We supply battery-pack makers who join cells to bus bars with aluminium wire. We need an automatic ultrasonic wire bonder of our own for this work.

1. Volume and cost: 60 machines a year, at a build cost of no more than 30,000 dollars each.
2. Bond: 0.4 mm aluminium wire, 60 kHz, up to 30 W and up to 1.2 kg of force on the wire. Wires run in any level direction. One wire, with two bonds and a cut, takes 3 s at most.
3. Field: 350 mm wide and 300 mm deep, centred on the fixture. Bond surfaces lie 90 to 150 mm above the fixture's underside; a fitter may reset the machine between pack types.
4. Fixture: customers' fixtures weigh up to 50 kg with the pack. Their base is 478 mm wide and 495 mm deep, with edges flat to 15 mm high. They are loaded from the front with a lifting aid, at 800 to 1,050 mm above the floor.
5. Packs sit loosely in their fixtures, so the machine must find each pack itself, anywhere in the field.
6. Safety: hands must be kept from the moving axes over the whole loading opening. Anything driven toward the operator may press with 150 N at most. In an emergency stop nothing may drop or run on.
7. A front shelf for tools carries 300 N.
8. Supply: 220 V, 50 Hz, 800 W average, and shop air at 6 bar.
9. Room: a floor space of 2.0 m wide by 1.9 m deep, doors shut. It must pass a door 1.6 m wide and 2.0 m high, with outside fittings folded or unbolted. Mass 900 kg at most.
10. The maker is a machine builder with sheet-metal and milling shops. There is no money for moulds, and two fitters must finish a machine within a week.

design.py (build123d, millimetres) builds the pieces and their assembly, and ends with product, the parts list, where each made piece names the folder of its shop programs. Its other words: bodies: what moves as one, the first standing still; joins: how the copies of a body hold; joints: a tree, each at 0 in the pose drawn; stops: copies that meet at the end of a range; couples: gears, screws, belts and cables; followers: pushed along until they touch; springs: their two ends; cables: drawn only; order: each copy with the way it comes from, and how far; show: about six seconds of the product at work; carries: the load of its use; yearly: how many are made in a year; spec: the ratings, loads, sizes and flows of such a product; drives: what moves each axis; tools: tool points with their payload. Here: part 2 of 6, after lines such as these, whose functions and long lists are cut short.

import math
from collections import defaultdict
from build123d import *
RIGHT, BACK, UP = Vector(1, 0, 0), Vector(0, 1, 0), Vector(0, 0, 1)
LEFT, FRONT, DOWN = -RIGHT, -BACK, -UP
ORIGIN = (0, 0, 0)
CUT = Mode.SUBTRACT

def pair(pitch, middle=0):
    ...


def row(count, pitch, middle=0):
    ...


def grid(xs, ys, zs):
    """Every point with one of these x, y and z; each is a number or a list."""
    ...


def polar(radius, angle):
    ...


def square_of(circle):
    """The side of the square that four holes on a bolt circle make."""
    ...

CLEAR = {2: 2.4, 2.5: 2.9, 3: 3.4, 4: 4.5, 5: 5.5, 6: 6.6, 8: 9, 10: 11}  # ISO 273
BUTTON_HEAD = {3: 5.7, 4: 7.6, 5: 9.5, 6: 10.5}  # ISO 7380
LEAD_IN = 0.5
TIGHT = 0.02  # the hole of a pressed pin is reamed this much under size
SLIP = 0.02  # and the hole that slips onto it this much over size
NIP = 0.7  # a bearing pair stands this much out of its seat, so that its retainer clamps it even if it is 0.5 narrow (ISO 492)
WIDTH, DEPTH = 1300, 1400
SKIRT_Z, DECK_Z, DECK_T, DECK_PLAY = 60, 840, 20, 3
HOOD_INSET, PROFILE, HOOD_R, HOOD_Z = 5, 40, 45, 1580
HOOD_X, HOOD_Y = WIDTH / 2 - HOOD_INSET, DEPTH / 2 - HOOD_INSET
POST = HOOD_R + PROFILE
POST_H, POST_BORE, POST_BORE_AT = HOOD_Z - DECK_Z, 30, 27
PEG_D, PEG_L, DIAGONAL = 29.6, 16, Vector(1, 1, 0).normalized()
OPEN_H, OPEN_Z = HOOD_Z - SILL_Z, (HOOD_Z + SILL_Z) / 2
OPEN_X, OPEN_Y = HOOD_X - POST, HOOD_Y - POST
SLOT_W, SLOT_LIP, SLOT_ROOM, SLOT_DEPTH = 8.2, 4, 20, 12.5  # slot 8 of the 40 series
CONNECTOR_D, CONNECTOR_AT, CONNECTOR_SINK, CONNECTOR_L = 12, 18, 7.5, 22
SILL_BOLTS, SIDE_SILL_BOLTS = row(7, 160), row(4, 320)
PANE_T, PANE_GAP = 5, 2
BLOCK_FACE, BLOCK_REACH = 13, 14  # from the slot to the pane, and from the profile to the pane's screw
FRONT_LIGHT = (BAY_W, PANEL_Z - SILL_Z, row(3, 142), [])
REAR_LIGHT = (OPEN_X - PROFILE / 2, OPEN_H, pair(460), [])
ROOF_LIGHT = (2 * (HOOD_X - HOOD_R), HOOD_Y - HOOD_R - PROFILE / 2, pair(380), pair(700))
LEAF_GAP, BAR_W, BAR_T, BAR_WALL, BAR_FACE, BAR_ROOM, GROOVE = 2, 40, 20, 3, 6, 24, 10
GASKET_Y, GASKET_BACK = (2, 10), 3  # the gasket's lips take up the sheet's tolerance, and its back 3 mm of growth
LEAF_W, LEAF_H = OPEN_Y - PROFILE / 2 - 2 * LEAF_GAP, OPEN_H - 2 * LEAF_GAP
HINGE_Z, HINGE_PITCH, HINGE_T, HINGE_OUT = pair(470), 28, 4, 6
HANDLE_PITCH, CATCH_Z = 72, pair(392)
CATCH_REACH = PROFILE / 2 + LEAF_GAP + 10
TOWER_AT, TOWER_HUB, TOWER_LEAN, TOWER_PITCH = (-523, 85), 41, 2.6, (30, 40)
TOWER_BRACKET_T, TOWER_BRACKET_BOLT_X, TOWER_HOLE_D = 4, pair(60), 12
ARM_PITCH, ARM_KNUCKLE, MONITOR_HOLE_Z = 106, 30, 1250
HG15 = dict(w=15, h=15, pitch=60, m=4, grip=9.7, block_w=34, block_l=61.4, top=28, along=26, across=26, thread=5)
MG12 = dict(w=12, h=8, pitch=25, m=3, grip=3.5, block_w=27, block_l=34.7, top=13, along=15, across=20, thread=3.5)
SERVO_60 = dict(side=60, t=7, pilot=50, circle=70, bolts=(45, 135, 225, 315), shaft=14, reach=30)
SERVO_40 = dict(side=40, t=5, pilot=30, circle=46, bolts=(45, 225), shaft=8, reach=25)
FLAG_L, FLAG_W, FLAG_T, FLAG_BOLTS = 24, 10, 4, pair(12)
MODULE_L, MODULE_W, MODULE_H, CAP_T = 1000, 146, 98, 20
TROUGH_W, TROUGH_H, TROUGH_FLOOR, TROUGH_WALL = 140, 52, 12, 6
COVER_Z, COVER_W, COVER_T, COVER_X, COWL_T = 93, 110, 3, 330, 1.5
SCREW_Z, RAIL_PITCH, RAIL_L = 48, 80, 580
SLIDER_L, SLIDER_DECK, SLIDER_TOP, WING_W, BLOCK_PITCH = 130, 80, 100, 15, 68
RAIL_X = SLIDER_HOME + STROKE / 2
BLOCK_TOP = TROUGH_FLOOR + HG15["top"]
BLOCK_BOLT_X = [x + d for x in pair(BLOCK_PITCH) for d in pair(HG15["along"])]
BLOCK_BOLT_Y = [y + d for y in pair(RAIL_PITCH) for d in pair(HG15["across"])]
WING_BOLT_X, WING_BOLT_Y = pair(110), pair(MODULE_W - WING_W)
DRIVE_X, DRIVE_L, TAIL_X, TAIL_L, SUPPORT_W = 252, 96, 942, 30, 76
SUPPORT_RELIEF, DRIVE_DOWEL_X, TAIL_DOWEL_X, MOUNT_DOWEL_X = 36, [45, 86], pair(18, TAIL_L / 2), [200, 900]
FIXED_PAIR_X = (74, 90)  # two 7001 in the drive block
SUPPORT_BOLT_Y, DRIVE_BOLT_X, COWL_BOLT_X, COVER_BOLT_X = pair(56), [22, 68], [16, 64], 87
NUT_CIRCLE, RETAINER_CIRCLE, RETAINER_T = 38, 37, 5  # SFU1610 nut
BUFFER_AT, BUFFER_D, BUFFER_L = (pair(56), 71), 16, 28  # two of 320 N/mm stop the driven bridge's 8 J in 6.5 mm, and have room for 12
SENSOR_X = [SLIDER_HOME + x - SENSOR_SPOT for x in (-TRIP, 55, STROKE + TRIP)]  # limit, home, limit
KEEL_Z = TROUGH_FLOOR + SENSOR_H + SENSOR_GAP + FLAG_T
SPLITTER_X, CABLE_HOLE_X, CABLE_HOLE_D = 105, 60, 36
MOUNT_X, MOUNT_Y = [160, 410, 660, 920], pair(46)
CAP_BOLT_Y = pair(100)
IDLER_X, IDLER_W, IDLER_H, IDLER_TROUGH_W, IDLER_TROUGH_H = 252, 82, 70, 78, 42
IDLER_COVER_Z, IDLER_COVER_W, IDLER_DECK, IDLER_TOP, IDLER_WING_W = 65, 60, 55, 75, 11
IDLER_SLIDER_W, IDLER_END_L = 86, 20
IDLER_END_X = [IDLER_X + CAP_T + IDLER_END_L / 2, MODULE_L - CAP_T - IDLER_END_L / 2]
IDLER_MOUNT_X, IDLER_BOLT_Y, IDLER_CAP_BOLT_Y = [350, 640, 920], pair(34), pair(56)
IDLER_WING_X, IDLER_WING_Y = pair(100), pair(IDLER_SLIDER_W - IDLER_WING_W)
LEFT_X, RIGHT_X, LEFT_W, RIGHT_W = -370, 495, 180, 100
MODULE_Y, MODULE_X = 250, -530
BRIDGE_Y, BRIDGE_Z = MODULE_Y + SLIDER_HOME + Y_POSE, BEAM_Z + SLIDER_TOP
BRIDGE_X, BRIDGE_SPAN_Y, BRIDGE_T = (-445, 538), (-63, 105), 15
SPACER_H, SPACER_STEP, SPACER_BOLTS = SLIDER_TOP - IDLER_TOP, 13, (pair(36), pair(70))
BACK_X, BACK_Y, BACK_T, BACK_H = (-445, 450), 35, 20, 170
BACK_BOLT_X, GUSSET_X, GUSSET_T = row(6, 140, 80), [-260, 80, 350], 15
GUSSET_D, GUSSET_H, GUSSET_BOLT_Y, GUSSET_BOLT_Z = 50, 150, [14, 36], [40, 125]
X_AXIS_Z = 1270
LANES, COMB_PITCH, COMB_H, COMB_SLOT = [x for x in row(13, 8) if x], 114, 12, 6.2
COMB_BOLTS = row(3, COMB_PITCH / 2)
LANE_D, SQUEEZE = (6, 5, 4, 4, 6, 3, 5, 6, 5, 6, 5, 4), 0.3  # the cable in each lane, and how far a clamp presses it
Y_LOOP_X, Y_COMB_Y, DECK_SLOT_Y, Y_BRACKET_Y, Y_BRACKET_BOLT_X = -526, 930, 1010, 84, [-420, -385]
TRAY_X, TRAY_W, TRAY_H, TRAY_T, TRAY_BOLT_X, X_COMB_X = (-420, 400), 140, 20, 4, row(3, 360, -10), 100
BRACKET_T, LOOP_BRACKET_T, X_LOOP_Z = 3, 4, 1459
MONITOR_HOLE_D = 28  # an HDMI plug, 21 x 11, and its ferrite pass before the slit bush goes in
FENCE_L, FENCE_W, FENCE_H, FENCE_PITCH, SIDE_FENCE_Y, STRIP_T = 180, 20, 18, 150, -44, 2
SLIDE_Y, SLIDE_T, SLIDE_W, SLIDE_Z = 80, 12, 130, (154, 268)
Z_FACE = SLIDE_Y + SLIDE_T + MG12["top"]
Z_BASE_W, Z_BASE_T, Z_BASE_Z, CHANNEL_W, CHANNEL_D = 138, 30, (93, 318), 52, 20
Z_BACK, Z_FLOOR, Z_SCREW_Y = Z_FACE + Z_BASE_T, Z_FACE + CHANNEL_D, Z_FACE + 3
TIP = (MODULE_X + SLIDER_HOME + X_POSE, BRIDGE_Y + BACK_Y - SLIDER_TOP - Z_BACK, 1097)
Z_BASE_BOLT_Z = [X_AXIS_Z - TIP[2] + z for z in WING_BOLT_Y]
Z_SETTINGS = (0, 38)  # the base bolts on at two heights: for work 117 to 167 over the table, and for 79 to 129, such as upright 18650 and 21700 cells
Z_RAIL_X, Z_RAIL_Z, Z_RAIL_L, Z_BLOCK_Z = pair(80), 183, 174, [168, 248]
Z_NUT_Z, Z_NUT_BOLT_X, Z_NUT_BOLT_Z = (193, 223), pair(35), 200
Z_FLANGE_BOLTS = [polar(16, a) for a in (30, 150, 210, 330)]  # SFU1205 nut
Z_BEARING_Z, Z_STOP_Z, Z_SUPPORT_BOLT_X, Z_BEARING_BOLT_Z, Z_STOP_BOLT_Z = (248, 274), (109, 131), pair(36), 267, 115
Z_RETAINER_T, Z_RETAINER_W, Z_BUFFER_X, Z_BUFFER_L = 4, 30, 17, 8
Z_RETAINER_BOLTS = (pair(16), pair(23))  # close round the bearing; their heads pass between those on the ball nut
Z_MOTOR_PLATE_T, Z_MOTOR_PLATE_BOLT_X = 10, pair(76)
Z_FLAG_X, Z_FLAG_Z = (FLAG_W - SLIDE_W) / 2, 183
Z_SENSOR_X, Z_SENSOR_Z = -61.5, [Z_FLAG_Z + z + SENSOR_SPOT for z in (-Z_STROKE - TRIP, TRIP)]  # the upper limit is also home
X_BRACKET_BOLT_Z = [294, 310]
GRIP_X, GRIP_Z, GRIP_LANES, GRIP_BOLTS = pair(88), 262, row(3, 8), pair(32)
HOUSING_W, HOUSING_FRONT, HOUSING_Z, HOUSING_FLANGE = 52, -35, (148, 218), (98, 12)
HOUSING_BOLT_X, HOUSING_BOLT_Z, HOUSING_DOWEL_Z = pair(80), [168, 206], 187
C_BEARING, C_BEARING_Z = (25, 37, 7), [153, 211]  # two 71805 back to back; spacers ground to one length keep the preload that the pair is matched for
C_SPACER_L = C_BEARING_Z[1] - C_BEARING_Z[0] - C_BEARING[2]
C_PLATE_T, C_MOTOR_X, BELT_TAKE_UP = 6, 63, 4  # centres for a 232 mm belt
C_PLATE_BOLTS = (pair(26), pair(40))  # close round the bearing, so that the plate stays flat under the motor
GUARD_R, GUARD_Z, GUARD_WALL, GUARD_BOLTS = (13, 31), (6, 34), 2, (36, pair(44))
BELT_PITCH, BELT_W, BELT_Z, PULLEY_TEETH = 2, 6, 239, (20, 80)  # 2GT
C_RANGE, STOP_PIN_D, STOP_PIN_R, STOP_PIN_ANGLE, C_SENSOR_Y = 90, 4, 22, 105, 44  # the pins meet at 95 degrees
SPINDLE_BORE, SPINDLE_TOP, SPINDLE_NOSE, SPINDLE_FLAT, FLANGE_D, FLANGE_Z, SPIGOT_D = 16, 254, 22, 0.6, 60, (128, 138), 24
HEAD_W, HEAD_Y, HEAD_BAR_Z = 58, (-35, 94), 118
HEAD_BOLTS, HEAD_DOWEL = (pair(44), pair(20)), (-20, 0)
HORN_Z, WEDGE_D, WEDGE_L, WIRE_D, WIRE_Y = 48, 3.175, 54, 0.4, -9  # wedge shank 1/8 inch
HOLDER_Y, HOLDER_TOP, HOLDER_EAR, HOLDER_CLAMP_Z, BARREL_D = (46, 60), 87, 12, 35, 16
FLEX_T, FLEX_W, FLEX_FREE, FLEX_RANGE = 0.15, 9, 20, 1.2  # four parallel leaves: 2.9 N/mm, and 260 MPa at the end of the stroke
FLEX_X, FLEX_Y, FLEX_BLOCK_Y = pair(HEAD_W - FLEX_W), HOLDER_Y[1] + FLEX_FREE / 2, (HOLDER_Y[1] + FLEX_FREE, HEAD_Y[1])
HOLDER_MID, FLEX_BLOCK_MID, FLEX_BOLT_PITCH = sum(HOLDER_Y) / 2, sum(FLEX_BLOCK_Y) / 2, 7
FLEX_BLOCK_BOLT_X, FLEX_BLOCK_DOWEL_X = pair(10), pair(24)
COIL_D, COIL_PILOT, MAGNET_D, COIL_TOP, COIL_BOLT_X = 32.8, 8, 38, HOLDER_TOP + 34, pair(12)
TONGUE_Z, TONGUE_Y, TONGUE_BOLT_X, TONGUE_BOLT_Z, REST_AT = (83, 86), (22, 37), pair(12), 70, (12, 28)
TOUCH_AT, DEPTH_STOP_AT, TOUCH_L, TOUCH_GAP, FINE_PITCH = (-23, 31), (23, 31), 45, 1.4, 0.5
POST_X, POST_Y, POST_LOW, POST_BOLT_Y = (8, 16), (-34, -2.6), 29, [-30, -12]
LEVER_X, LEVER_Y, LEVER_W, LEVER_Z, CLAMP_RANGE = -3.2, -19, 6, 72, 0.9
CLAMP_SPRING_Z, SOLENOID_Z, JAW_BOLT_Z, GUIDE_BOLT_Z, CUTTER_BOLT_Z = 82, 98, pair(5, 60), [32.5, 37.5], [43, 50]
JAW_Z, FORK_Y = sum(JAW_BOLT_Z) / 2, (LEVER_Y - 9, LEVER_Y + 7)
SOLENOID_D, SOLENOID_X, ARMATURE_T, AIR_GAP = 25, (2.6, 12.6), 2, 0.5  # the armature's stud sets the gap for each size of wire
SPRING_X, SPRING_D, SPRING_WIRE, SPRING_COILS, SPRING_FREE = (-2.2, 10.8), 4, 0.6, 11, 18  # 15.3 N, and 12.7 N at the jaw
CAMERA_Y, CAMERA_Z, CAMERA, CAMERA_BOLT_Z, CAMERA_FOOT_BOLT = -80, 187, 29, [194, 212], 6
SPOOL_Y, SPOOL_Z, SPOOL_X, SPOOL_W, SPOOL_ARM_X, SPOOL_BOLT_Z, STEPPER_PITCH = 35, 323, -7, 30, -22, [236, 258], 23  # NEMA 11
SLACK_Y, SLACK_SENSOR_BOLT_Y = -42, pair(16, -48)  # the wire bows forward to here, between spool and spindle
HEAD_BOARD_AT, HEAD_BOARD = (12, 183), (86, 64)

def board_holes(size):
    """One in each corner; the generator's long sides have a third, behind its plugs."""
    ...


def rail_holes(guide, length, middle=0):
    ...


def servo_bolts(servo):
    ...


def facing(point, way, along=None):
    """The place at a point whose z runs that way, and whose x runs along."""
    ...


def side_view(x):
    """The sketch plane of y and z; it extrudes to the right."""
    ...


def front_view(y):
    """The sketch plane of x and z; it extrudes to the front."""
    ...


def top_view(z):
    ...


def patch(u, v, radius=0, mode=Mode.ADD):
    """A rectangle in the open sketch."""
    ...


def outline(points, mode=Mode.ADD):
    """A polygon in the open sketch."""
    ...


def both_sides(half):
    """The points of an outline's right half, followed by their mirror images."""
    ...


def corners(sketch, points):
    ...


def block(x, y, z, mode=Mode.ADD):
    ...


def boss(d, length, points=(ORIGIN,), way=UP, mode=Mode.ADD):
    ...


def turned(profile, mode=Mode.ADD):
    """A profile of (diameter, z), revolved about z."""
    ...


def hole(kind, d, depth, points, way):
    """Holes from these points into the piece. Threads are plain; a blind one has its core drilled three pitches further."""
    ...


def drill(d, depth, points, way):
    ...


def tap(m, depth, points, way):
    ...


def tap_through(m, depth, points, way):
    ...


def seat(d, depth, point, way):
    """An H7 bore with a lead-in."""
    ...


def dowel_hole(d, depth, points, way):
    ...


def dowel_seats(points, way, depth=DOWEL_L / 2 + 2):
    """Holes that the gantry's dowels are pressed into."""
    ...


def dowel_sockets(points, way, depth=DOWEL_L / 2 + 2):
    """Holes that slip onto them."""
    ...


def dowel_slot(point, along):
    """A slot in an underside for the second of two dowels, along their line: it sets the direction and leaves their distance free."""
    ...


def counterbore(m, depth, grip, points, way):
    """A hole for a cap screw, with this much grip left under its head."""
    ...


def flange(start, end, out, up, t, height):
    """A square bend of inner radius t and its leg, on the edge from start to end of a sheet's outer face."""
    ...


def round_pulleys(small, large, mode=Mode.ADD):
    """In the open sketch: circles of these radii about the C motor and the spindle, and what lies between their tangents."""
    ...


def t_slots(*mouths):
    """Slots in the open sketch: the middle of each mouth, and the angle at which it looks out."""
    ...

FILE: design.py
def trough(start, width, height, rails, cap_bolts):
    """An extruded U with fluted walls, and a shoulder for the master rail."""
    end = MODULE_L - CAP_T
    shoulder = rails[-1] + HG15["w"] / 2
    with BuildSketch(side_view(start)) as section:
        patch(width, (0, height), 1)
        patch(width - 2 * TROUGH_WALL, (TROUGH_FLOOR, 2 * height), 3, CUT)
        patch((shoulder, shoulder + 4), (0, TROUGH_FLOOR + 2.5))
        with Locations(*grid(pair(width), row(3, height / 4, height / 2), 0)):
            Circle(1, mode=CUT)
    extrude(section.sketch, end - start)
    tap_through(4, TROUGH_FLOOR, grid(rail_holes(HG15, RAIL_L, RAIL_X), rails, TROUGH_FLOOR), DOWN)
    tap(4, 10, grid(start, cap_bolts, TROUGH_FLOOR / 2), RIGHT)
    tap(4, 10, grid(end, cap_bolts, TROUGH_FLOOR / 2), LEFT)


SUPPORT_FEET_X = [*[DRIVE_X + x for x in DRIVE_BOLT_X], TAIL_X + TAIL_L / 2]
SUPPORT_DOWELS = grid([*[DRIVE_X + x for x in DRIVE_DOWEL_X], *[TAIL_X + x for x in TAIL_DOWEL_X]], SUPPORT_BOLT_Y[1], TROUGH_FLOOR)
COVER_SCREW_X = [DRIVE_X + COVER_BOLT_X, TAIL_X + TAIL_L / 2]
COWL_SCREW_X = [DRIVE_X + x for x in COWL_BOLT_X]


def make_module_trough():
    with BuildPart() as p:
        trough(CAP_T, TROUGH_W, TROUGH_H, pair(RAIL_PITCH), CAP_BOLT_Y)
        tap_through(6, TROUGH_FLOOR, grid(MOUNT_X, MOUNT_Y, 0), UP)
        counterbore(5, TROUGH_FLOOR, 6, grid(SUPPORT_FEET_X, SUPPORT_BOLT_Y, 0), UP)
        tap_through(3, TROUGH_FLOOR, grid([SPLITTER_X, *SENSOR_X], 0, 0), UP)
        drill(CABLE_HOLE_D, TROUGH_FLOOR, [(CABLE_HOLE_X, 0, 0)], UP)
        dowel_seats(SUPPORT_DOWELS, DOWN, TROUGH_FLOOR)
        dowel_sockets([(MOUNT_DOWEL_X[0], 0, TROUGH_FLOOR)], DOWN, TROUGH_FLOOR)
        dowel_slot((MOUNT_DOWEL_X[1], 0, 0), RIGHT)
    return p.part


def make_idler_trough():
    with BuildPart() as p:
        trough(IDLER_X + CAP_T, IDLER_TROUGH_W, IDLER_TROUGH_H, [0], IDLER_CAP_BOLT_Y)
        tap_through(6, TROUGH_FLOOR, grid(IDLER_MOUNT_X, MOUNT_Y, 0), UP)
        counterbore(5, TROUGH_FLOOR, 6, grid(IDLER_END_X, IDLER_BOLT_Y, 0), UP)
    return p.part


def cover(start, width, z, screws):
    """An extruded lid with drooping edges, which the slider's wings pass."""
    half = width / 2
    with BuildSketch(side_view(start)) as section:
        outline(both_sides([(half - 7, z), (half - 3, z - 7), (half, z - 7), (half, z - 5), (half - 5, z + COVER_T)]))
        fillet(section.vertices().group_by(Axis.Y)[-1], 4)
    extrude(section.sketch, MODULE_L - CAP_T - start)
    drill(CLEAR[4], COVER_T, grid(*screws, z + COVER_T), DOWN)


def make_module_cover():
    with BuildPart() as p:
        cover(COVER_X, COVER_W, COVER_Z, (COVER_SCREW_X, SUPPORT_BOLT_Y))
    return p.part


def make_idler_cover():
    with BuildPart() as p:
        cover(IDLER_X + CAP_T, IDLER_COVER_W, IDLER_COVER_Z, (IDLER_END_X, IDLER_BOLT_Y))
    return p.part


def make_motor_cowl():
    half, top = TROUGH_W / 2 + 0.3 + COWL_T, COVER_Z + COWL_T
    with BuildPart() as p:
        with BuildSketch(side_view(CAP_T + 0.5)) as section:
            outline(both_sides([(half, 0), (half, top - 28), (half - 14, top)]))
            fillet(section.vertices().filter_by_position(Axis.Y, 1, top + 1), 2 + COWL_T)
            offset(amount=-COWL_T, mode=CUT)
            patch(2 * MODULE_W, (-1, TROUGH_H - 8), mode=CUT)
        extrude(amount=COVER_X - CAP_T - 1)
        drill(CLEAR[4], COWL_T, grid(COWL_SCREW_X, SUPPORT_BOLT_Y, top), DOWN)
    return p.part


def end_cap(width, height, shoulder, bolts):
    """A hollow cap from x = 0 outward, with sloping shoulders."""
    with BuildPart() as p:
        with BuildSketch(side_view(0)) as face:
            outline(both_sides([(width / 2, 0), (width / 2, height - 2 * shoulder), (width / 2 - shoulder, height)]))
            fillet(face.vertices(), 7)
        extrude(amount=CAP_T)
        fillet(p.faces().sort_by(Axis.X)[-1].edges(), 3)
        with BuildSketch(side_view(0)):
            add(face.sketch_local)
            offset(amount=-3)
            for y in bolts:
                patch(tuple(pair(14, y)), (0, TROUGH_FLOOR + 1), mode=CUT)
        extrude(amount=CAP_T - 3, mode=CUT)
        counterbore(4, CAP_T, 8, grid(CAP_T, bolts, TROUGH_FLOOR / 2), LEFT)
    return p.part


def make_module_cap():
    return end_cap(MODULE_W, MODULE_H, 14, CAP_BOLT_Y)


def make_idler_cap():
    return end_cap(IDLER_W, IDLER_H, 11, IDLER_CAP_BOLT_Y)


def make_slider():
    """It rides on four blocks, holds the ball nut in its keel, and reaches round the cover with two wings."""
    wing, belly, keel = MODULE_W / 2, TROUGH_W / 2 - TROUGH_WALL - 2, 22
    with BuildPart() as p:
        with BuildSketch(side_view(-SLIDER_L / 2)):
            outline(both_sides([(keel, KEEL_Z), (keel, BLOCK_TOP), (belly, BLOCK_TOP), (belly, TROUGH_H + 4), (wing, TROUGH_H + 4),
                                (wing, SLIDER_TOP), (wing - WING_W, SLIDER_TOP), (wing - WING_W, SLIDER_DECK)]))
        extrude(amount=SLIDER_L)
        seat(28.5, 49, (-SLIDER_L / 2, 0, SCREW_Z), RIGHT)  # the nut finds the screw's line, and is then bolted up
        drill(20, SLIDER_L - 49, [(SLIDER_L / 2, 0, SCREW_Z)], LEFT)
        tap(5, 12, grid(-SLIDER_L / 2, pair(square_of(NUT_CIRCLE)), pair(square_of(NUT_CIRCLE), SCREW_Z)), RIGHT)
        counterbore(4, SLIDER_DECK - BLOCK_TOP, 21, grid(BLOCK_BOLT_X, BLOCK_BOLT_Y, SLIDER_DECK), DOWN)
        tap(6, 14, grid(WING_BOLT_X, WING_BOLT_Y, SLIDER_TOP), DOWN)
        dowel_seats(grid(0, WING_BOLT_Y, SLIDER_TOP), DOWN)
        tap(3, 8, grid(FLAG_BOLTS, 0, KEEL_Z), UP)
    return p.part


def make_sensor_flag():
    """The steel that the home and limit sensors see on an aluminium slide."""
    with BuildPart() as p:
        block(FLAG_L, FLAG_W, (0, FLAG_T))
        hole("countersunk", CLEAR[3], FLAG_T, grid(FLAG_BOLTS, 0, FLAG_T), DOWN)
    return p.part


def make_idler_slider():
    wing, belly = IDLER_SLIDER_W / 2, IDLER_TROUGH_W / 2 - TROUGH_WALL - 2
    with BuildPart() as p:
        with BuildSketch(side_view(-SLIDER_L / 2)):
            outline(both_sides([(belly, BLOCK_TOP), (belly, IDLER_TROUGH_H + 3), (wing, IDLER_TROUGH_H + 3), (wing, IDLER_TOP),
                                (wing - IDLER_WING_W, IDLER_TOP), (wing - IDLER_WING_W, IDLER_DECK)]))
        extrude(amount=SLIDER_L)
        counterbore(4, IDLER_DECK - BLOCK_TOP, 8, grid(BLOCK_BOLT_X, pair(HG15["across"]), IDLER_DECK), DOWN)
        tap(5, 12, grid(IDLER_WING_X, IDLER_WING_Y, IDLER_TOP), DOWN)
    return p.part


def make_drive_block():
    """One stepped bore takes motor pilot, coupling, retainer and the fixed bearing pair; a key reaches the coupling through a well."""
    near, far = FIXED_PAIR_X[0] + NIP, FIXED_PAIR_X[1]
    with BuildPart() as p:
        block((0, DRIVE_L), SUPPORT_W, (TROUGH_FLOOR, COVER_Z))
        with BuildSketch(top_view(SCREW_Z + 10)):
            patch((14, 60), 34, 9)
        extrude(amount=COVER_Z, mode=CUT)
        block((0, DRIVE_L), SUPPORT_RELIEF, (TROUGH_FLOOR, TROUGH_FLOOR + 6), CUT)  # way for the sensor leads
        seat(SERVO_60["pilot"], 4, (0, 0, SCREW_Z), RIGHT)
        hole("flat", 47, near - 4, [(4, 0, SCREW_Z)], RIGHT)
        seat(28, far - near, (near, 0, SCREW_Z), RIGHT)  # two 7001
        drill(24, DRIVE_L - far, [(DRIVE_L, 0, SCREW_Z)], LEFT)
        tap(4, 11, [(0, y, SCREW_Z + z) for y, z in servo_bolts(SERVO_60)], RIGHT)
        counterbore(3, DRIVE_L - near, 20 - NIP, grid(DRIVE_L, pair(square_of(RETAINER_CIRCLE)), pair(square_of(RETAINER_CIRCLE), SCREW_Z)), LEFT)
        tap(4, 11, grid(DRIVE_L, *BUFFER_AT), LEFT)
        tap(5, 12, grid(DRIVE_BOLT_X, SUPPORT_BOLT_Y, TROUGH_FLOOR), UP)
        dowel_sockets(grid(DRIVE_DOWEL_X, SUPPORT_BOLT_Y[1], TROUGH_FLOOR), UP)
        tap(4, 11, grid([*COWL_BOLT_X, COVER_BOLT_X], SUPPORT_BOLT_Y, COVER_Z), DOWN)
    return p.part


def make_bearing_retainer():
    with BuildPart() as p:
        turned([(23, 0), (46, 0), (46, RETAINER_T - LEAD_IN), (45, RETAINER_T), (23, RETAINER_T)])
        tap_through(3, RETAINER_T, grid(pair(square_of(RETAINER_CIRCLE)), pair(square_of(RETAINER_CIRCLE)), RETAINER_T), DOWN)
    return p.part


def make_tail_block():
    with BuildPart() as p:
        block((0, TAIL_L), SUPPORT_W, (TROUGH_FLOOR, COVER_Z))
        with BuildSketch(side_view(0)):
            patch(SUPPORT_RELIEF, (0, TROUGH_FLOOR + 8), 6.5)  # it stands only on the skimmed lands
        extrude(amount=TAIL_L, mode=CUT)
        seat(26, 9, (0, 0, SCREW_Z), RIGHT)  # 6000, free to float
        drill(20, TAIL_L - 9, [(9, 0, SCREW_Z)], RIGHT)
        tap(4, 11, grid(0, *BUFFER_AT), RIGHT)
        tap(5, 12, grid(TAIL_L / 2, SUPPORT_BOLT_Y, TROUGH_FLOOR), UP)
        dowel_sockets(grid(TAIL_DOWEL_X, SUPPORT_BOLT_Y[1], TROUGH_FLOOR), UP)
        tap(4, 11, grid(TAIL_L / 2, SUPPORT_BOLT_Y, COVER_Z), DOWN)
    return p.part


def make_idler_end_block():
    with BuildPart() as p:
        block(IDLER_END_L, 44, (TROUGH_FLOOR, IDLER_COVER_Z))
        block(IDLER_END_L, 23.4, (TROUGH_FLOOR, TROUGH_FLOOR + 3), CUT)  # clears the rail's shoulder
        tap(5, 12, grid(0, IDLER_BOLT_Y, TROUGH_FLOOR), UP)
        tap(4, 11, grid(0, IDLER_BOLT_Y, IDLER_COVER_Z), DOWN)
    return p.part


def make_bridge_spacer():
    with BuildPart() as p:
        block(IDLER_SLIDER_W + 6, SLIDER_L + 20, (0, SPACER_STEP))
        block(56, SLIDER_L - 20, (SPACER_STEP, SPACER_H))
        counterbore(5, SPACER_STEP, 7, grid(IDLER_WING_Y, IDLER_WING_X, SPACER_STEP), DOWN)
        tap(6, 14, grid(*SPACER_BOLTS, SPACER_H), DOWN)
    return p.part


BRIDGE_FEET = grid([LEFT_X + x for x in WING_BOLT_Y], WING_BOLT_X, 0) + grid([RIGHT_X + x for x in SPACER_BOLTS[0]], SPACER_BOLTS[1], 0)
BACK_FEET = grid(BACK_BOLT_X, BACK_Y + BACK_T / 2, 0)
BACK_DOWEL_X = [MODULE_X + x for x in MOUNT_DOWEL_X]
GUSSET_FEET = grid(GUSSET_X, [BACK_Y + BACK_T + y for y in GUSSET_BOLT_Y], 0)
X_MOUNTS = grid([MODULE_X + x for x in MOUNT_X], BACK_T, [X_AXIS_Z - BRIDGE_Z - BRIDGE_T + z for z in MOUNT_Y])
X_DOWELS = grid(BACK_DOWEL_X, 0, X_AXIS_Z - BRIDGE_Z - BRIDGE_T)


def make_bridge_plate():
    with BuildPart() as p:
        with BuildSketch():
            patch(BRIDGE_X, BRIDGE_SPAN_Y, 3)
        extrude(amount=BRIDGE_T)
        counterbore(6, BRIDGE_T, 8, [Vector(q) + UP * BRIDGE_T for q in BRIDGE_FEET], DOWN)
        counterbore(6, BRIDGE_T, 8, BACK_FEET + GUSSET_FEET, UP)
        tap(4, 9, grid(Y_BRACKET_BOLT_X, Y_BRACKET_Y, BRIDGE_T), DOWN)
        dowel_sockets(grid([LEFT_X + x for x in WING_BOLT_Y], 0, BRIDGE_T), DOWN, BRIDGE_T)
        dowel_seats(grid(BACK_DOWEL_X, BACK_Y + BACK_T / 2, BRIDGE_T), DOWN)
    return p.part


def make_bridge_back():
    with BuildPart() as p:
        block(BACK_X, (0, BACK_T), (0, BACK_H))
        drill(CLEAR[6], BACK_T, X_MOUNTS, FRONT)
        counterbore(6, BACK_T, 10, grid(GUSSET_X, 0, GUSSET_BOLT_Z), BACK)
        tap(6, 14, grid(BACK_BOLT_X, BACK_T / 2, 0), UP)
        tap(4, 11, grid(TRAY_BOLT_X, BACK_T / 2, BACK_H), DOWN)
        hole("flat", 6, 3, [(X_COMB_X, BACK_T / 2, BACK_H)], DOWN)  # room for the comb's middle screw
        dowel_sockets([(BACK_DOWEL_X[0], BACK_T / 2, 0)], UP)
        dowel_slot((BACK_DOWEL_X[1], BACK_T / 2, 0), RIGHT)
        dowel_seats(X_DOWELS, BACK)
    return p.part


def make_gusset():
    with BuildPart() as p:
        with BuildSketch(side_view(-GUSSET_T / 2)):
            outline([(0, 0), (GUSSET_D, 0), (GUSSET_D, 25), (16, GUSSET_H), (0, GUSSET_H)])
        extrude(amount=GUSSET_T)
        tap(6, 14, grid(0, GUSSET_BOLT_Y, 0), UP)
        tap(6, 12, grid(0, 0, GUSSET_BOLT_Z), BACK)
    return p.part


def make_cable_comb():
    """It clamps the cables side by side where they leave an energy chain."""
    with BuildPart() as p:
        with BuildSketch(front_view(8)):
            patch(COMB_PITCH + 10, (0, COMB_H))
            for x, d in zip(LANES, LANE_D):
                patch(tuple(pair(COMB_SLOT, x)), (0, d - SQUEEZE), mode=CUT)
        extrude(amount=16)
        drill(CLEAR[4], COMB_H, grid(COMB_BOLTS, 0, 0), UP)
    return p.part


def make_y_cable_bracket():
    with BuildPart() as p:
        with BuildSketch():
            patch((-COMB_PITCH / 2 - 8, Y_BRACKET_BOLT_X[1] - Y_LOOP_X + 10), 36, 4)
        extrude(amount=LOOP_BRACKET_T)
        tap_through(4, LOOP_BRACKET_T, grid(COMB_BOLTS, 0, 0), UP)
        drill(CLEAR[4], LOOP_BRACKET_T, grid([x - Y_LOOP_X for x in Y_BRACKET_BOLT_X], 0, 0), UP)
    return p.part


def make_cable_tray():
    half = TRAY_W / 2 - 2 * TRAY_T
    with BuildPart() as p:
        block(TRAY_X, 2 * half, (0, TRAY_T))
        for y, way in ((-half, FRONT), (half, BACK)):
            flange((TRAY_X[0], y, 0), (TRAY_X[1], y, 0), way, UP, TRAY_T, TRAY_H)
        drill(CLEAR[4], TRAY_T, grid(TRAY_BOLT_X, 0, 0), UP)
        tap_through(4, TRAY_T, grid(X_COMB_X, COMB_BOLTS, 0), UP)
    return p.part


TRAY_Y, TRAY_Z = BRIDGE_Y + BACK_Y + BACK_T / 2, BRIDGE_Z + BRIDGE_T + BACK_H


def make_x_cable_bracket():
    t, top, comb = LOOP_BRACKET_T, X_LOOP_Z - TIP[2], TRAY_Y - TIP[1] - Z_BACK
    with BuildPart() as p:
        block(40, (0, t), (X_BRACKET_BOLT_Z[0] - Z_SETTINGS[1] - 7, top - 2 * t))
        flange((-20, 0, top - 2 * t), (20, 0, top - 2 * t), UP, BACK, t, comb + COMB_PITCH / 2 + 8)
        drill(CLEAR[4], t, grid(0, 0, [z - drop for z in X_BRACKET_BOLT_Z for drop in Z_SETTINGS]), BACK)
        tap_through(4, t, grid(0, [comb + y for y in COMB_BOLTS], top), DOWN)
    return p.part


# ================================================================ Z axis
Z_BLOCK_BOLTS = ([x + d for x in Z_RAIL_X for d in pair(MG12["across"])], [z + d for z in Z_BLOCK_Z for d in pair(MG12["along"])])
Z_SUPPORT_Y = (SLIDE_Y + SLIDE_T + 1 - Z_SCREW_Y, Z_FLOOR - Z_SCREW_Y)  # about the screw
Z_SUPPORT_GRIP = 17


def make_z_base():
    """A channel with the rails on its two lands, the right one against a shoulder; y = 0 is the face of the lands."""
    floor, shoulder, rows = Z_BASE_T - CHANNEL_D, Z_RAIL_X[1] + MG12["w"] / 2, [z + drop for z in Z_BASE_BOLT_Z for drop in Z_SETTINGS]
    with BuildPart() as p:
        block(Z_BASE_W, (0, Z_BASE_T), Z_BASE_Z)
        block(CHANNEL_W, (0, CHANNEL_D), Z_BASE_Z, CUT)
        for rib in ((shoulder, shoulder + 3), (-shoulder - 0.5, -shoulder - 3)):
            block(rib, (-1.7, 0), Z_BASE_Z)
        counterbore(6, Z_BASE_T, 19, grid(WING_BOLT_X, 0, rows), BACK)
        dowel_sockets(grid(0, CHANNEL_D, rows), BACK, floor)
        tap(3, 8, grid(Z_RAIL_X, 0, rail_holes(MG12, Z_RAIL_L, Z_RAIL_Z)) + grid(Z_SENSOR_X, 0, Z_SENSOR_Z), BACK)
        tap_through(5, floor, grid(Z_SUPPORT_BOLT_X, Z_BASE_T, [Z_STOP_BOLT_Z, Z_BEARING_BOLT_Z]), FRONT)
        tap_through(4, floor, grid(0, Z_BASE_T, X_BRACKET_BOLT_Z), FRONT)
        tap(5, 12, grid(Z_MOTOR_PLATE_BOLT_X, Z_BASE_T / 2, Z_BASE_Z[1]), DOWN)
    return p.part


def make_z_bearing_block():
    front, back = Z_SUPPORT_Y
    height = Z_BEARING_Z[1] - Z_BEARING_Z[0]
    with BuildPart() as p:
        block(CHANNEL_W - 1, Z_SUPPORT_Y, (NIP, height))
        seat(22, 14 - NIP, (0, 0, NIP), UP)  # two 708
        drill(18, height - 14, [(0, 0, 14)], UP)
        tap(3, 8, grid(*Z_RETAINER_BOLTS, NIP), UP)
        drill(CLEAR[3], 4, [(Z_BUFFER_X, 0, NIP)], UP)  # clears the buffer's stud
        counterbore(5, back - front, Z_SUPPORT_GRIP, grid(Z_SUPPORT_BOLT_X, front, Z_BEARING_BOLT_Z - Z_BEARING_Z[0]), BACK)
    return p.part


def make_z_retainer():
    """It bears on the outer ring alone; its screws are tightened crosswise to 0.6 N m."""
    with BuildPart() as p:
        with BuildSketch():
            RectangleRounded(CHANNEL_W - 3, Z_RETAINER_W, 2)
            Circle(9, mode=CUT)
        extrude(amount=-Z_RETAINER_T)
        drill(CLEAR[3], Z_RETAINER_T, grid(*Z_RETAINER_BOLTS, 0), DOWN)
        tap_through(3, Z_RETAINER_T, [(Z_BUFFER_X, 0, 0)], DOWN)
    return p.part


def make_z_stop():
    front, back = Z_FACE - Z_SCREW_Y - 3, Z_SUPPORT_Y[1]
    with BuildPart() as p:
        block(CHANNEL_W - 1, (front, back), (Z_STOP_Z[0] - Z_STOP_Z[1], 0))
        tap(3, 8, [(Z_BUFFER_X, 0, 0)], DOWN)
        counterbore(5, back - front, Z_SUPPORT_GRIP, grid(Z_SUPPORT_BOLT_X, front, Z_STOP_BOLT_Z - Z_STOP_Z[1]), BACK)
    return p.part


def make_z_nut_block():
    front = SLIDE_Y + SLIDE_T - Z_SCREW_Y
    height = Z_NUT_Z[1] - Z_NUT_Z[0]
    with BuildPart() as p:
        block(CHANNEL_W - 5, (front, Z_SUPPORT_Y[1] - 1), (-height, 0))
        seat(24, height, ORIGIN, DOWN)
        tap(4, 8, [(x, y, 0) for x, y in Z_FLANGE_BOLTS], DOWN)
        tap(5, 12, grid(Z_NUT_BOLT_X, front, Z_NUT_BOLT_Z - Z_NUT_Z[1]), BACK)
    return p.part


def make_z_motor_plate():
    t = Z_MOTOR_PLATE_T
    with BuildPart() as p:
        with BuildSketch():
            outline(both_sides([(24, -22), (47, -3), (47, Z_BACK - Z_SCREW_Y)]))
        extrude(amount=t)
        seat(SERVO_40["pilot"], t, (0, 0, t), DOWN)
        tap_through(4, t, [(x, y, t) for x, y in servo_bolts(SERVO_40)], DOWN)
        drill(CLEAR[5], t, grid(Z_MOTOR_PLATE_BOLT_X, Z_FACE + Z_BASE_T / 2 - Z_SCREW_Y, t), DOWN)
    return p.part

def make_z_slide():
    with BuildPart() as p:
        with BuildSketch(front_view(SLIDE_T)):
            patch(SLIDE_W, SLIDE_Z, 4)
        extrude(amount=SLIDE_T)
        counterbore(3, SLIDE_T, 7, grid(Z_BLOCK_BOLTS[0], 0, Z_BLOCK_BOLTS[1]), BACK)
        counterbore(5, SLIDE_T, 6, grid(Z_NUT_BOLT_X, 0, Z_NUT_BOLT_Z), BACK)
        tap_through(6, SLIDE_T, grid(HOUSING_BOLT_X, 0, HOUSING_BOLT_Z), BACK)
        dowel_seats(grid(HOUSING_BOLT_X, 0, HOUSING_DOWEL_Z), BACK, SLIDE_T)
        tap_through(4, SLIDE_T, grid(0, 0, SPOOL_BOLT_Z), BACK)
        tap(3, 8, grid([x + d for x in GRIP_X for d in GRIP_BOLTS], 0, GRIP_Z), BACK)
        tap(3, 8, grid(Z_FLAG_X, SLIDE_T, [Z_FLAG_Z + z for z in FLAG_BOLTS]), FRONT)
    return p.part


# ================================================================ C axis, camera and spool
STOP_PINS = [polar(STOP_PIN_R, 90 + angle) for angle in pair(2 * STOP_PIN_ANGLE)]
HEAD_BOARD_PLACE = facing((-HOUSING_W / 2, *HEAD_BOARD_AT), LEFT, FRONT)


def make_spindle_housing():
    half, low, top = HOUSING_W / 2, HOUSING_Z[0], HOUSING_Z[1] - NIP
    foot, foot_y = HOUSING_FLANGE[0] / 2, SLIDE_Y - HOUSING_FLANGE[1]
    with BuildPart() as p:
        with BuildSketch(top_view(low)) as plan:
            outline(both_sides([(half, HOUSING_FRONT), (half, foot_y), (foot, foot_y), (foot, SLIDE_Y)]))
            fillet(corners(plan, both_sides([(half, foot_y)])), 8.5)
            fillet(corners(plan, both_sides([(half, HOUSING_FRONT)])), 3)
        extrude(amount=top - low)
        with BuildSketch(top_view(top)):
            patch(30, (30, foot_y), 9)
        extrude(amount=-55, mode=CUT)
        seat(C_BEARING[1], top - C_BEARING_Z[0], (0, 0, top), DOWN)
        drill(33, C_BEARING_Z[0] - low, [(0, 0, low)], UP)
        tap(4, 12, grid(*C_PLATE_BOLTS, top), DOWN)
        dowel_hole(STOP_PIN_D - TIGHT, 8, [(x, y, low) for x, y in STOP_PINS], UP)
        tap(3, 8, [(0, C_SENSOR_Y, low)], UP)
        drill(CLEAR[6], HOUSING_FLANGE[1], grid(HOUSING_BOLT_X, SLIDE_Y, HOUSING_BOLT_Z), FRONT)
        dowel_sockets(grid(HOUSING_BOLT_X, SLIDE_Y, HOUSING_DOWEL_Z), FRONT, HOUSING_FLANGE[1])
        tap(5, 10, grid(CAMERA_FOOT_BOLT, HOUSING_FRONT, CAMERA_BOLT_Z), BACK)
        tap(3, 7, [(HEAD_BOARD_PLACE * Pos(q)).position for q in grid(*board_holes(HEAD_BOARD), 0)], RIGHT)
    return p.part


def make_spindle():
    """Hollow, for the wire and the head's leads; M25 x 1.5 for the locknut lies between journal and nose."""
    low, high = FLANGE_Z
    journal, thread_end = C_BEARING[0], BELT_Z - 5
    with BuildPart() as p:
        turned([(SPINDLE_BORE, low - 2), (SPIGOT_D - 1, low - 2), (SPIGOT_D - 0.02, low - 1.5), (SPIGOT_D - 0.02, low), (FLANGE_D, low), (FLANGE_D, high),
                (28.5, high), (28.5, C_BEARING_Z[0]), (journal, C_BEARING_Z[0]), (journal, thread_end - 1), (journal - 2, thread_end),
                (SPINDLE_NOSE - 0.02, thread_end), (SPINDLE_NOSE - 0.02, SPINDLE_TOP - LEAD_IN), (SPINDLE_NOSE - 1, SPINDLE_TOP), (SPINDLE_BORE, SPINDLE_TOP)])
        block(SPINDLE_NOSE, (-SPINDLE_NOSE, SPINDLE_FLAT - SPINDLE_NOSE / 2), (BELT_Z + 5, SPINDLE_TOP), CUT)  # flat for the pulley's set screw
        tap_through(4, high - low, grid(*HEAD_BOLTS, low), UP)
        dowel_hole(3 - TIGHT, high - low, [(*HEAD_DOWEL, low)], UP)
        dowel_hole(STOP_PIN_D - TIGHT, high - low, [(0, STOP_PIN_R, low)], UP)
    return p.part


def make_inner_spacer():
    with BuildPart() as p:
        turned([(25.1, 0), (28.5, 0), (28.5, C_SPACER_L), (25.1, C_SPACER_L)])
    return p.part


def make_outer_spacer():
    with BuildPart() as p:
        turned([(33, 0), (36.9, 0), (36.9, C_SPACER_L), (33, C_SPACER_L)])
    return p.part


def make_c_motor_plate():
    """It keeps the upper bearing in, and carries the C motor in slots that set the belt's tension; its screws are tightened crosswise to 1 N m."""
    t = C_PLATE_T
    with BuildPart() as p:
        with BuildSketch():
            patch((-HOUSING_W / 2, C_MOTOR_X + 26), HOUSING_W, 5)
            for width, places in ((SERVO_40["pilot"] + 0.2, [(0, 0)]), (CLEAR[4], servo_bolts(SERVO_40))):
                with Locations((C_MOTOR_X, 0)), Locations(*places):
                    SlotCenterToCenter(BELT_TAKE_UP, width, mode=CUT)
        extrude(amount=t)
        drill(33, t, [(0, 0, t)], DOWN)
        drill(CLEAR[4], t, grid(*C_PLATE_BOLTS, 0), UP)
        tap_through(3, t, grid(*GUARD_BOLTS, 0), UP)
    return p.part


def make_belt_guard():
    """A hood on two pillars; wire and leads go in at the top, and slip out through the slit."""
    low, top = GUARD_Z
    with BuildPart() as p:
        with BuildSketch(top_view(low)):
            round_pulleys(*GUARD_R)
        extrude(amount=top - low)
        with BuildSketch(top_view(low)):
            round_pulleys(*[radius - GUARD_WALL for radius in GUARD_R])
        extrude(amount=top - low - GUARD_WALL, mode=CUT)
        boss(8, top, grid(*GUARD_BOLTS, 0))
        block((-GUARD_R[1], 0), 4, GUARD_Z, CUT)
        drill(SPINDLE_BORE + 4, GUARD_WALL, [(0, 0, top)], DOWN)
        drill(CLEAR[3], top, grid(*GUARD_BOLTS, 0), UP)
    return p.part


def make_camera_bracket():
    cheek, foot = -CAMERA / 2, HOUSING_FRONT - 8
    with BuildPart() as p:
        with BuildSketch(top_view(CAMERA_Z)) as plan:
            outline([(cheek - 8, CAMERA_Y - 15), (cheek, CAMERA_Y - 15), (cheek, foot), (20, foot), (20, HOUSING_FRONT), (cheek - 8, HOUSING_FRONT)])
            fillet(corners(plan, [(cheek, foot)]), 8.5)
        extrude(amount=32)
        drill(CLEAR[5], 8, grid(CAMERA_FOOT_BOLT, HOUSING_FRONT, CAMERA_BOLT_Z), FRONT)
        drill(CLEAR[3], 8, grid(cheek - 8, pair(20, CAMERA_Y), CAMERA_BOLT_Z), RIGHT)
    return p.part


def make_spool_bracket():
    t, x = BRACKET_T, SPOOL_ARM_X
    low, high = SPOOL_BOLT_Z[0] - 10, SPOOL_BOLT_Z[1] + 10
    root = SLIDE_Y - 2 * t
    with BuildPart() as p:
        with BuildSketch(side_view(x)) as arm:
            outline([(root, low), (root, high), (root - 16, high), (SPOOL_Y + 19, SPOOL_Z + 19), (SPOOL_Y - 19, SPOOL_Z + 19), (SPOOL_Y - 19, SPOOL_Z - 19), (root - 26, low)])
            fillet(arm.vertices().group_by(Axis.Y)[-1], 5)
            patch((SLACK_Y - 21, SPOOL_Y), tuple(pair(18, SPOOL_Z)), 4)
        extrude(amount=t)
        flange((x, root, low), (x, root, high), BACK, RIGHT, t, 36)
        drill(22.5, t, [(x, SPOOL_Y, SPOOL_Z)], RIGHT)
        drill(3, t, grid(x, pair(STEPPER_PITCH, SPOOL_Y), pair(STEPPER_PITCH, SPOOL_Z)), RIGHT)
        drill(CLEAR[4], t, grid(0, SLIDE_Y, SPOOL_BOLT_Z), FRONT)
        drill(CLEAR[3], t, grid(x, SLACK_SENSOR_BOLT_Y, SPOOL_Z), RIGHT)
    return p.part


def make_spool_hub():
    """The spool sits against the collar at z = 0; the end has M8 for its nut."""
    with BuildPart() as p:
        turned([(0, -8), (20, -8), (20, 0), (9.9, 0), (9.9, SPOOL_W - 5.5), (8.9, SPOOL_W - 5), (8, SPOOL_W - 5), (8, SPOOL_W + 10), (6, SPOOL_W + 11), (0, SPOOL_W + 11)])
        dowel_hole(5, 15, [(0, 0, -8)], UP)
        tap_through(3, 8.5, [(10, 0, -4)], LEFT)
    return p.part


# ================================================================ bond head
POST_MID = sum(POST_X) / 2


def make_head_bracket():
    """A bar under the spindle's flange, with a seat for the coil's magnet; tool post and flexure block hang from it."""
    bar, top = HEAD_BAR_Z, FLANGE_Z[0]
    with BuildPart() as p:
        with BuildSketch(top_view(bar)):
            patch(HEAD_W, HEAD_Y, 4)
        extrude(amount=top - bar)
        seat(SPIGOT_D, 2.5, (0, 0, top), DOWN)
        drill(SPINDLE_BORE, top - bar - 2.5, [(0, 0, top - 2.5)], DOWN)
        drill(CLEAR[4], top - bar, grid(*HEAD_BOLTS, top) + grid(FLEX_BLOCK_BOLT_X, FLEX_BLOCK_MID, top), DOWN)
        drill(3.1, top - bar, [(*HEAD_DOWEL, top)], DOWN)
        drill(5.1, top - bar, [(*TOUCH_AT, top), (*DEPTH_STOP_AT, top)], DOWN)
        counterbore(3, top - bar, 5, grid(POST_MID, POST_BOLT_Y, top), DOWN)
        drill(CLEAR[3], top - COIL_TOP, grid(COIL_BOLT_X, HOLDER_MID, top), DOWN)
        seat(MAGNET_D, COIL_TOP - bar, (0, HOLDER_MID, bar), UP)
        dowel_hole(3 + SLIP, top - bar, grid(FLEX_BLOCK_DOWEL_X, FLEX_BLOCK_MID, bar), UP)
        tap_through(3, top - bar, [(*REST_AT, bar)], UP)
    return p.part


def leaf_seats(y):
    """The threads for two leaves under a piece, and for two on top of it."""
    for z, way in ((HORN_Z, UP), (HOLDER_TOP, DOWN)):
        tap(2.5, 7, grid(FLEX_X, pair(FLEX_BOLT_PITCH, y), z), way)


def make_transducer_holder():
    """A slit clamp on the transducer's node, with four ears for the leaves; the voice coil stands in a pilot on top."""
    (front, back), half = HOLDER_Y, HEAD_W / 2
    low, waist = HOLDER_CLAMP_Z - 4, [(11.5, HORN_Z + HOLDER_EAR), (11.5, HOLDER_TOP - HOLDER_EAR)]
    with BuildPart() as p:
        with BuildSketch(front_view(back)) as face:
            outline(both_sides([(11.5, low), (11.5, HORN_Z), (half, HORN_Z), (half, waist[0][1]), *waist, (half, waist[1][1]), (half, HOLDER_TOP)]))
            fillet(corners(face, both_sides([(11.5, HORN_Z), *waist])), 3.2)
        extrude(amount=back - front)
        block(3, HOLDER_Y, (low, HORN_Z - BARREL_D / 2 + 0.5), CUT)
        seat(BARREL_D, back - front, (0, back, HORN_Z), FRONT)
        drill(CLEAR[3], 10, [(-11.5, HOLDER_MID, HOLDER_CLAMP_Z)], RIGHT)
        tap_through(3, 10, [(11.5, HOLDER_MID, HOLDER_CLAMP_Z)], LEFT)
        leaf_seats(HOLDER_MID)
        dowel_hole(COIL_PILOT, 4.5, [(0, HOLDER_MID, HOLDER_TOP)], DOWN)
        tap(4, 9, [(0, HOLDER_MID, HOLDER_TOP - 4.5)], DOWN)
        tap(3, 8, grid(TONGUE_BOLT_X, front, TONGUE_BOLT_Z), BACK)
    return p.part


def make_flexure_block():
    """The fixed side of the leaves: it straddles the transducer's tail, and hangs by its neck."""
    (front, back), half = FLEX_BLOCK_Y, HEAD_W / 2
    arch, neck = (14, HOLDER_TOP - HOLDER_EAR), (16, HOLDER_TOP)
    with BuildPart() as p:
        with BuildSketch(front_view(back)) as face:
            outline(both_sides([arch, (arch[0], HORN_Z), (half, HORN_Z), (half, HOLDER_TOP), neck, (neck[0], HEAD_BAR_Z)]))
            fillet(corners(face, both_sides([arch, neck])), 3.2)
        extrude(amount=back - front)
        leaf_seats(FLEX_BLOCK_MID)
        tap(4, 12, grid(FLEX_BLOCK_BOLT_X, FLEX_BLOCK_MID, HEAD_BAR_Z), DOWN)
        dowel_hole(3 - TIGHT, 9, grid(FLEX_BLOCK_DOWEL_X, FLEX_BLOCK_MID, HEAD_BAR_Z), DOWN)
    return p.part


def make_flexure_leaf():
    with BuildPart() as p:
        with BuildSketch():
            RectangleRounded(FLEX_W, FLEX_BLOCK_Y[1] - HOLDER_Y[0], 1)
        extrude(amount=-FLEX_T)
        drill(2.6, FLEX_T, grid(0, [y + d for y in pair(FLEX_BLOCK_MID - HOLDER_MID) for d in pair(FLEX_BOLT_PITCH)], 0), DOWN)  # close on M2.5, to centre the coil
    return p.part


def make_flexure_strip():
    with BuildPart() as p:
        with BuildSketch():
            RectangleRounded(FLEX_W, HOLDER_Y[1] - HOLDER_Y[0], 1)
        extrude(amount=-STRIP_T)
        drill(CLEAR[2.5], STRIP_T, grid(0, pair(FLEX_BOLT_PITCH), 0), DOWN)
    return p.part


def make_holder_tongue():
    """A steel angle on the holder: the touch sensor's target, which moves between the rest screw and the depth stop."""
    low, top = TONGUE_Z
    t = top - low
    root = HOLDER_Y[0] - 2 * t
    with BuildPart() as p:
        with BuildSketch(top_view(low)):
            patch(HEAD_W, TONGUE_Y, 3)
            patch(23, (TONGUE_Y[0], root))
        extrude(amount=t)
        flange((-11.5, root, top), (11.5, root, top), BACK, DOWN, t, top - TONGUE_BOLT_Z + 6)
        drill(5, t, [(*REST_AT, top)], DOWN)
        drill(CLEAR[3], t, grid(TONGUE_BOLT_X, HOLDER_Y[0], TONGUE_BOLT_Z), FRONT)
    return p.part


def make_tool_post():
    """It hangs beside the horn and carries clamp, wire guide and cutter."""
    inner, outer = POST_X
    with BuildPart() as p:
        block(POST_X, POST_Y, (POST_LOW, HEAD_BAR_Z))
        block((LEVER_X - 4, inner), FORK_Y, tuple(pair(9, LEVER_Z)))
        block((LEVER_X - 4, inner), tuple(pair(LEVER_W + 0.2, LEVER_Y)), tuple(pair(9, LEVER_Z)), CUT)
        dowel_hole(3 - TIGHT, FORK_Y[1] - FORK_Y[0], [(LEVER_X, FORK_Y[0], LEVER_Z)], BACK)
        hole("flat", SOLENOID_D, SOLENOID_X[1] - inner, [(inner, LEVER_Y, SOLENOID_Z)], RIGHT)
        hole("flat", 4.5, SPRING_X[1] - inner, [(inner, LEVER_Y, CLAMP_SPRING_Z)], RIGHT)
        drill(CLEAR[3], outer - SOLENOID_X[1], [(outer, LEVER_Y, SOLENOID_Z)], LEFT)
        drill(CLEAR[2], outer - inner, grid(outer, WIRE_Y, JAW_BOLT_Z + GUIDE_BOLT_Z), LEFT)
        tap(3, 6, grid(POST_MID, POST_BOLT_Y, HEAD_BAR_Z), DOWN)
        tap(2, 5, grid(POST_MID, POST_Y[1], CUTTER_BOLT_Z), FRONT)
    return p.part


def make_clamp_lever():
    """About its pin; the foot is the moving jaw."""
    face, jaw = -WIRE_D / 2 - LEVER_X, JAW_Z - LEVER_Z
    with BuildPart() as p:
        with BuildSketch(side_view(-face)) as side:
            patch(LEVER_W, (jaw - 4, SOLENOID_Z - LEVER_Z + 6))
            patch((0, WIRE_Y - LEVER_Y + 3), (jaw - 4, jaw + 4))
            fillet(corners(side, [(LEVER_W / 2, jaw + 4)]), 3.2)
        extrude(amount=2 * face)
        dowel_hole(3.05, LEVER_W, [(0, -LEVER_W / 2, 0)], BACK)
        hole("flat", 4.3, -WIRE_D / 2 - SPRING_X[0], [(face, 0, CLAMP_SPRING_Z - LEVER_Z)], LEFT)
        tap_through(3, 2 * face, [(face, 0, SOLENOID_Z - LEVER_Z)], LEFT)
    return p.part


def make_clamp_spring():
    return ring(SPRING_D - 2 * SPRING_WIRE, SPRING_D, SPRING_X[1] - SPRING_X[0])


def make_fixed_jaw():
    t = POST_X[0] - WIRE_D / 2
    with BuildPart() as p:
        block((-t, 0), 10, 10)
        tap(2, 3.2, grid(0, 0, pair(JAW_BOLT_Z[1] - JAW_BOLT_Z[0])), LEFT)
    return p.part


# ================================================================ hood
def slotted_bar(length, bolts=()):
    """A 40 x 40 profile along z about its middle; connectors and hold-down screws go in from +x."""
    half = PROFILE / 2
    with BuildPart() as p:
        with BuildSketch(top_view(-length / 2)):
            RectangleRounded(PROFILE, PROFILE, 2)
            t_slots(*[(*polar(half, angle), angle) for angle in (0, 90, 180, 270)])
            Circle(3.4, mode=CUT)
            with GridLocations(30, 30, 2, 2):
                RectangleRounded(5, 5, 1, mode=CUT)
        extrude(amount=length)
        hole("flat", CONNECTOR_D, SLOT_DEPTH, grid(half, 0, pair(length - 2 * CONNECTOR_AT)), LEFT)
        if bolts:
            counterbore(6, PROFILE, PROFILE - SLOT_DEPTH - 0.5, grid(half, 0, bolts), LEFT)
    return p.part


def make_sill():
    return slotted_bar(2 * OPEN_X, SILL_BOLTS)


def make_side_sill():
    return slotted_bar(2 * OPEN_Y, SIDE_SILL_BOLTS)


def make_mullion():
    return slotted_bar(OPEN_H)


def make_roof_rail():
    return slotted_bar(ROOF_LIGHT[0])


def make_corner_post():
    """A quarter round between two slotted legs; the hood's corner lies at the origin."""
    near, far, nook = PROFILE / 2, POST - PROFILE / 2, (HOOD_R + PROFILE) / 2
    with BuildPart() as p:
        with BuildSketch() as section:
            outline([(0, 0), (POST, 0), (POST, PROFILE), (HOOD_R, PROFILE), (PROFILE, HOOD_R), (PROFILE, POST), (0, POST)])
            fillet(corners(section, [(0, 0)]), HOOD_R)
            fillet(corners(section, [(POST, 0), (POST, PROFILE), (PROFILE, POST), (0, POST)]), 2)
            t_slots((far, 0, 270), (POST, near, 0), (far, PROFILE, 90), (0, far, 180), (near, POST, 90), (PROFILE, far, 0))
            with Locations((POST_BORE_AT, POST_BORE_AT)):
                Circle(POST_BORE / 2, mode=CUT)
            for u, v, d in ((far, near, 6.8), (far - 14, near, 12), (HOOD_R + 1, 8, 10), (HOOD_R + 4, 33, 8), (POST - 5, 5, 5), (POST - 5, 35, 5)):
                with Locations((u, v), (v, u)):
                    Circle(d / 2, mode=CUT)
        extrude(amount=POST_H)
        hole("flat", CONNECTOR_D, SLOT_DEPTH, [(POST, near, POST_H - CONNECTOR_AT)], LEFT)
        hole("flat", CONNECTOR_D, SLOT_DEPTH, [(near, POST, POST_H - CONNECTOR_AT)], FRONT)
        tap_through(4, 7.5, [(nook, nook, POST_H - PEG_L / 2)], -DIAGONAL)  # a set screw holds the cap's peg
    return p.part


def make_monitor_post():
    with BuildPart() as p:
        add(make_corner_post())
        drill(MONITOR_HOLE_D, PROFILE, [(0, POST - PROFILE / 2, MONITOR_HOLE_Z - DECK_Z)], RIGHT)  # for the monitor's cables
    return p.part


def round_bar(length):
    """A quarter round along z about its middle: x runs into the hood from its outer face, y up from its underside."""
    with BuildPart() as p:
        with BuildSketch(top_view(-length / 2)):
            with Locations((HOOD_R, 0)):
                Circle(HOOD_R)
            patch((0, HOOD_R), (0, HOOD_R), mode=Mode.INTERSECT)
            t_slots((PROFILE / 2, 0, 270), (HOOD_R, PROFILE / 2, 0))
        extrude(amount=length)
        with BuildSketch(top_view(-length / 2)) as hollow:
            with Locations((HOOD_R, 0)):
                Circle(HOOD_R - 3)
            patch((0, HOOD_R - SLOT_DEPTH - 3), (SLOT_DEPTH + 3, HOOD_R), mode=Mode.INTERSECT)
            fillet(hollow.vertices(), 1.5)
        extrude(amount=length, mode=CUT)
    return p.part


def make_top_rail():
    return round_bar(2 * (HOOD_X - HOOD_R))


def make_side_top_rail():
    return round_bar(2 * (HOOD_Y - HOOD_R))


def make_corner_cap():
    """An eighth of a ball on a hollow peg."""
    peg = (POST_BORE_AT, POST_BORE_AT, -PEG_L)
    with BuildPart() as p:
        with Locations((HOOD_R, HOOD_R, 0)):
            Sphere(HOOD_R)
        block((0, HOOD_R - 0.2), (0, HOOD_R - 0.2), (0, HOOD_R), Mode.INTERSECT)
        boss(PEG_D, PEG_L, [peg])
        chamfer(p.edges().group_by(Axis.Z)[0], 1)
        boss(PEG_D - 10, 2 * PEG_L, [peg], mode=CUT)
    return p.part


def door_bar(length):
    """A mitred bar along z: x runs from the leaf's edge to the glass, y from its outer face inward."""
    with BuildSketch(top_view(-length / 2)) as section:
        patch((0, BAR_W), (0, BAR_T), 1)
        patch((BAR_WALL, BAR_WALL + BAR_ROOM), (BAR_FACE, BAR_T - BAR_WALL), mode=CUT)
        patch((BAR_W - GROOVE, BAR_W), GASKET_Y, mode=CUT)
        patch((BAR_W - GROOVE, BAR_W - BAR_WALL), (GASKET_Y[1] + 2, BAR_T - BAR_WALL), 1, CUT)
    extrude(section.sketch, length)
    with BuildSketch(front_view(BAR_T)) as mitres:
        for end in (-1, 1):
            outline([(0, end * length / 2), (BAR_W, end * length / 2), (BAR_W, end * (length / 2 - BAR_W))])
    extrude(mitres.sketch, BAR_T, dir=FRONT, mode=CUT)


HINGE_SCREW_Z = [z + d for z in HINGE_Z for d in pair(HINGE_PITCH)]
LEAF_PANE_Y = (sum(GASKET_Y) - PANE_T) / 2
STRIKE_X = CATCH_REACH - PROFILE / 2 - LEAF_GAP


def make_leaf_rail():
    with BuildPart() as p:
        door_bar(LEAF_W)
    return p.part


def make_hinge_stile():
    with BuildPart() as p:
        door_bar(LEAF_H)
        tap_through(5, BAR_FACE, grid(BAR_W / 2, 0, HINGE_SCREW_Z), BACK)
    return p.part


def make_handle_stile():
    with BuildPart() as p:
        door_bar(LEAF_H)
        drill(CLEAR[5], BAR_FACE, grid(BAR_W / 2, 0, pair(HANDLE_PITCH)), BACK)
        drill(BUTTON_HEAD[5] + 1, BAR_WALL, grid(BAR_W / 2, BAR_T, pair(HANDLE_PITCH)), FRONT)
        tap_through(4, BAR_WALL, grid(STRIKE_X, BAR_T, CATCH_Z), FRONT)
    return p.part


def make_leaf_pane():
    border = 2 * (BAR_W - GROOVE + GASKET_BACK)
    with BuildPart() as p:
        block(LEAF_W - border, (0, PANE_T), LEAF_H - border)
    return p.part


def pane_screws(light):
    width, height, upright, level = light
    return grid(pair(width - 2 * BLOCK_REACH), upright, PANE_T) + grid(level, pair(height - 2 * BLOCK_REACH), PANE_T)


def pane(light):
    with BuildPart() as p:
        with BuildSketch():
            RectangleRounded(light[0] - 2 * PANE_GAP, light[1] - 2 * PANE_GAP, 2)
        extrude(amount=PANE_T)
        drill(6.5, PANE_T, pane_screws(light), DOWN)
    return p.part


def make_front_pane():
    return pane(FRONT_LIGHT)


def make_rear_pane():
    return pane(REAR_LIGHT)


def make_roof_pane():
    return pane(ROOF_LIGHT)


ROOF_PANE_Y = pair(ROOF_LIGHT[1] + PROFILE, DEPTH / 2)


def make_tower_pane():
    x, y = TOWER_AT[0], TOWER_AT[1] - ROOF_PANE_Y[0]
    with BuildPart() as p:
        add(pane(ROOF_LIGHT))
        drill(CLEAR[4], PANE_T, grid(pair(TOWER_PITCH[0], x), pair(TOWER_PITCH[1], y), 0), UP)
        drill(TOWER_HOLE_D, PANE_T, [(x, y, 0)], UP)
    return p.part
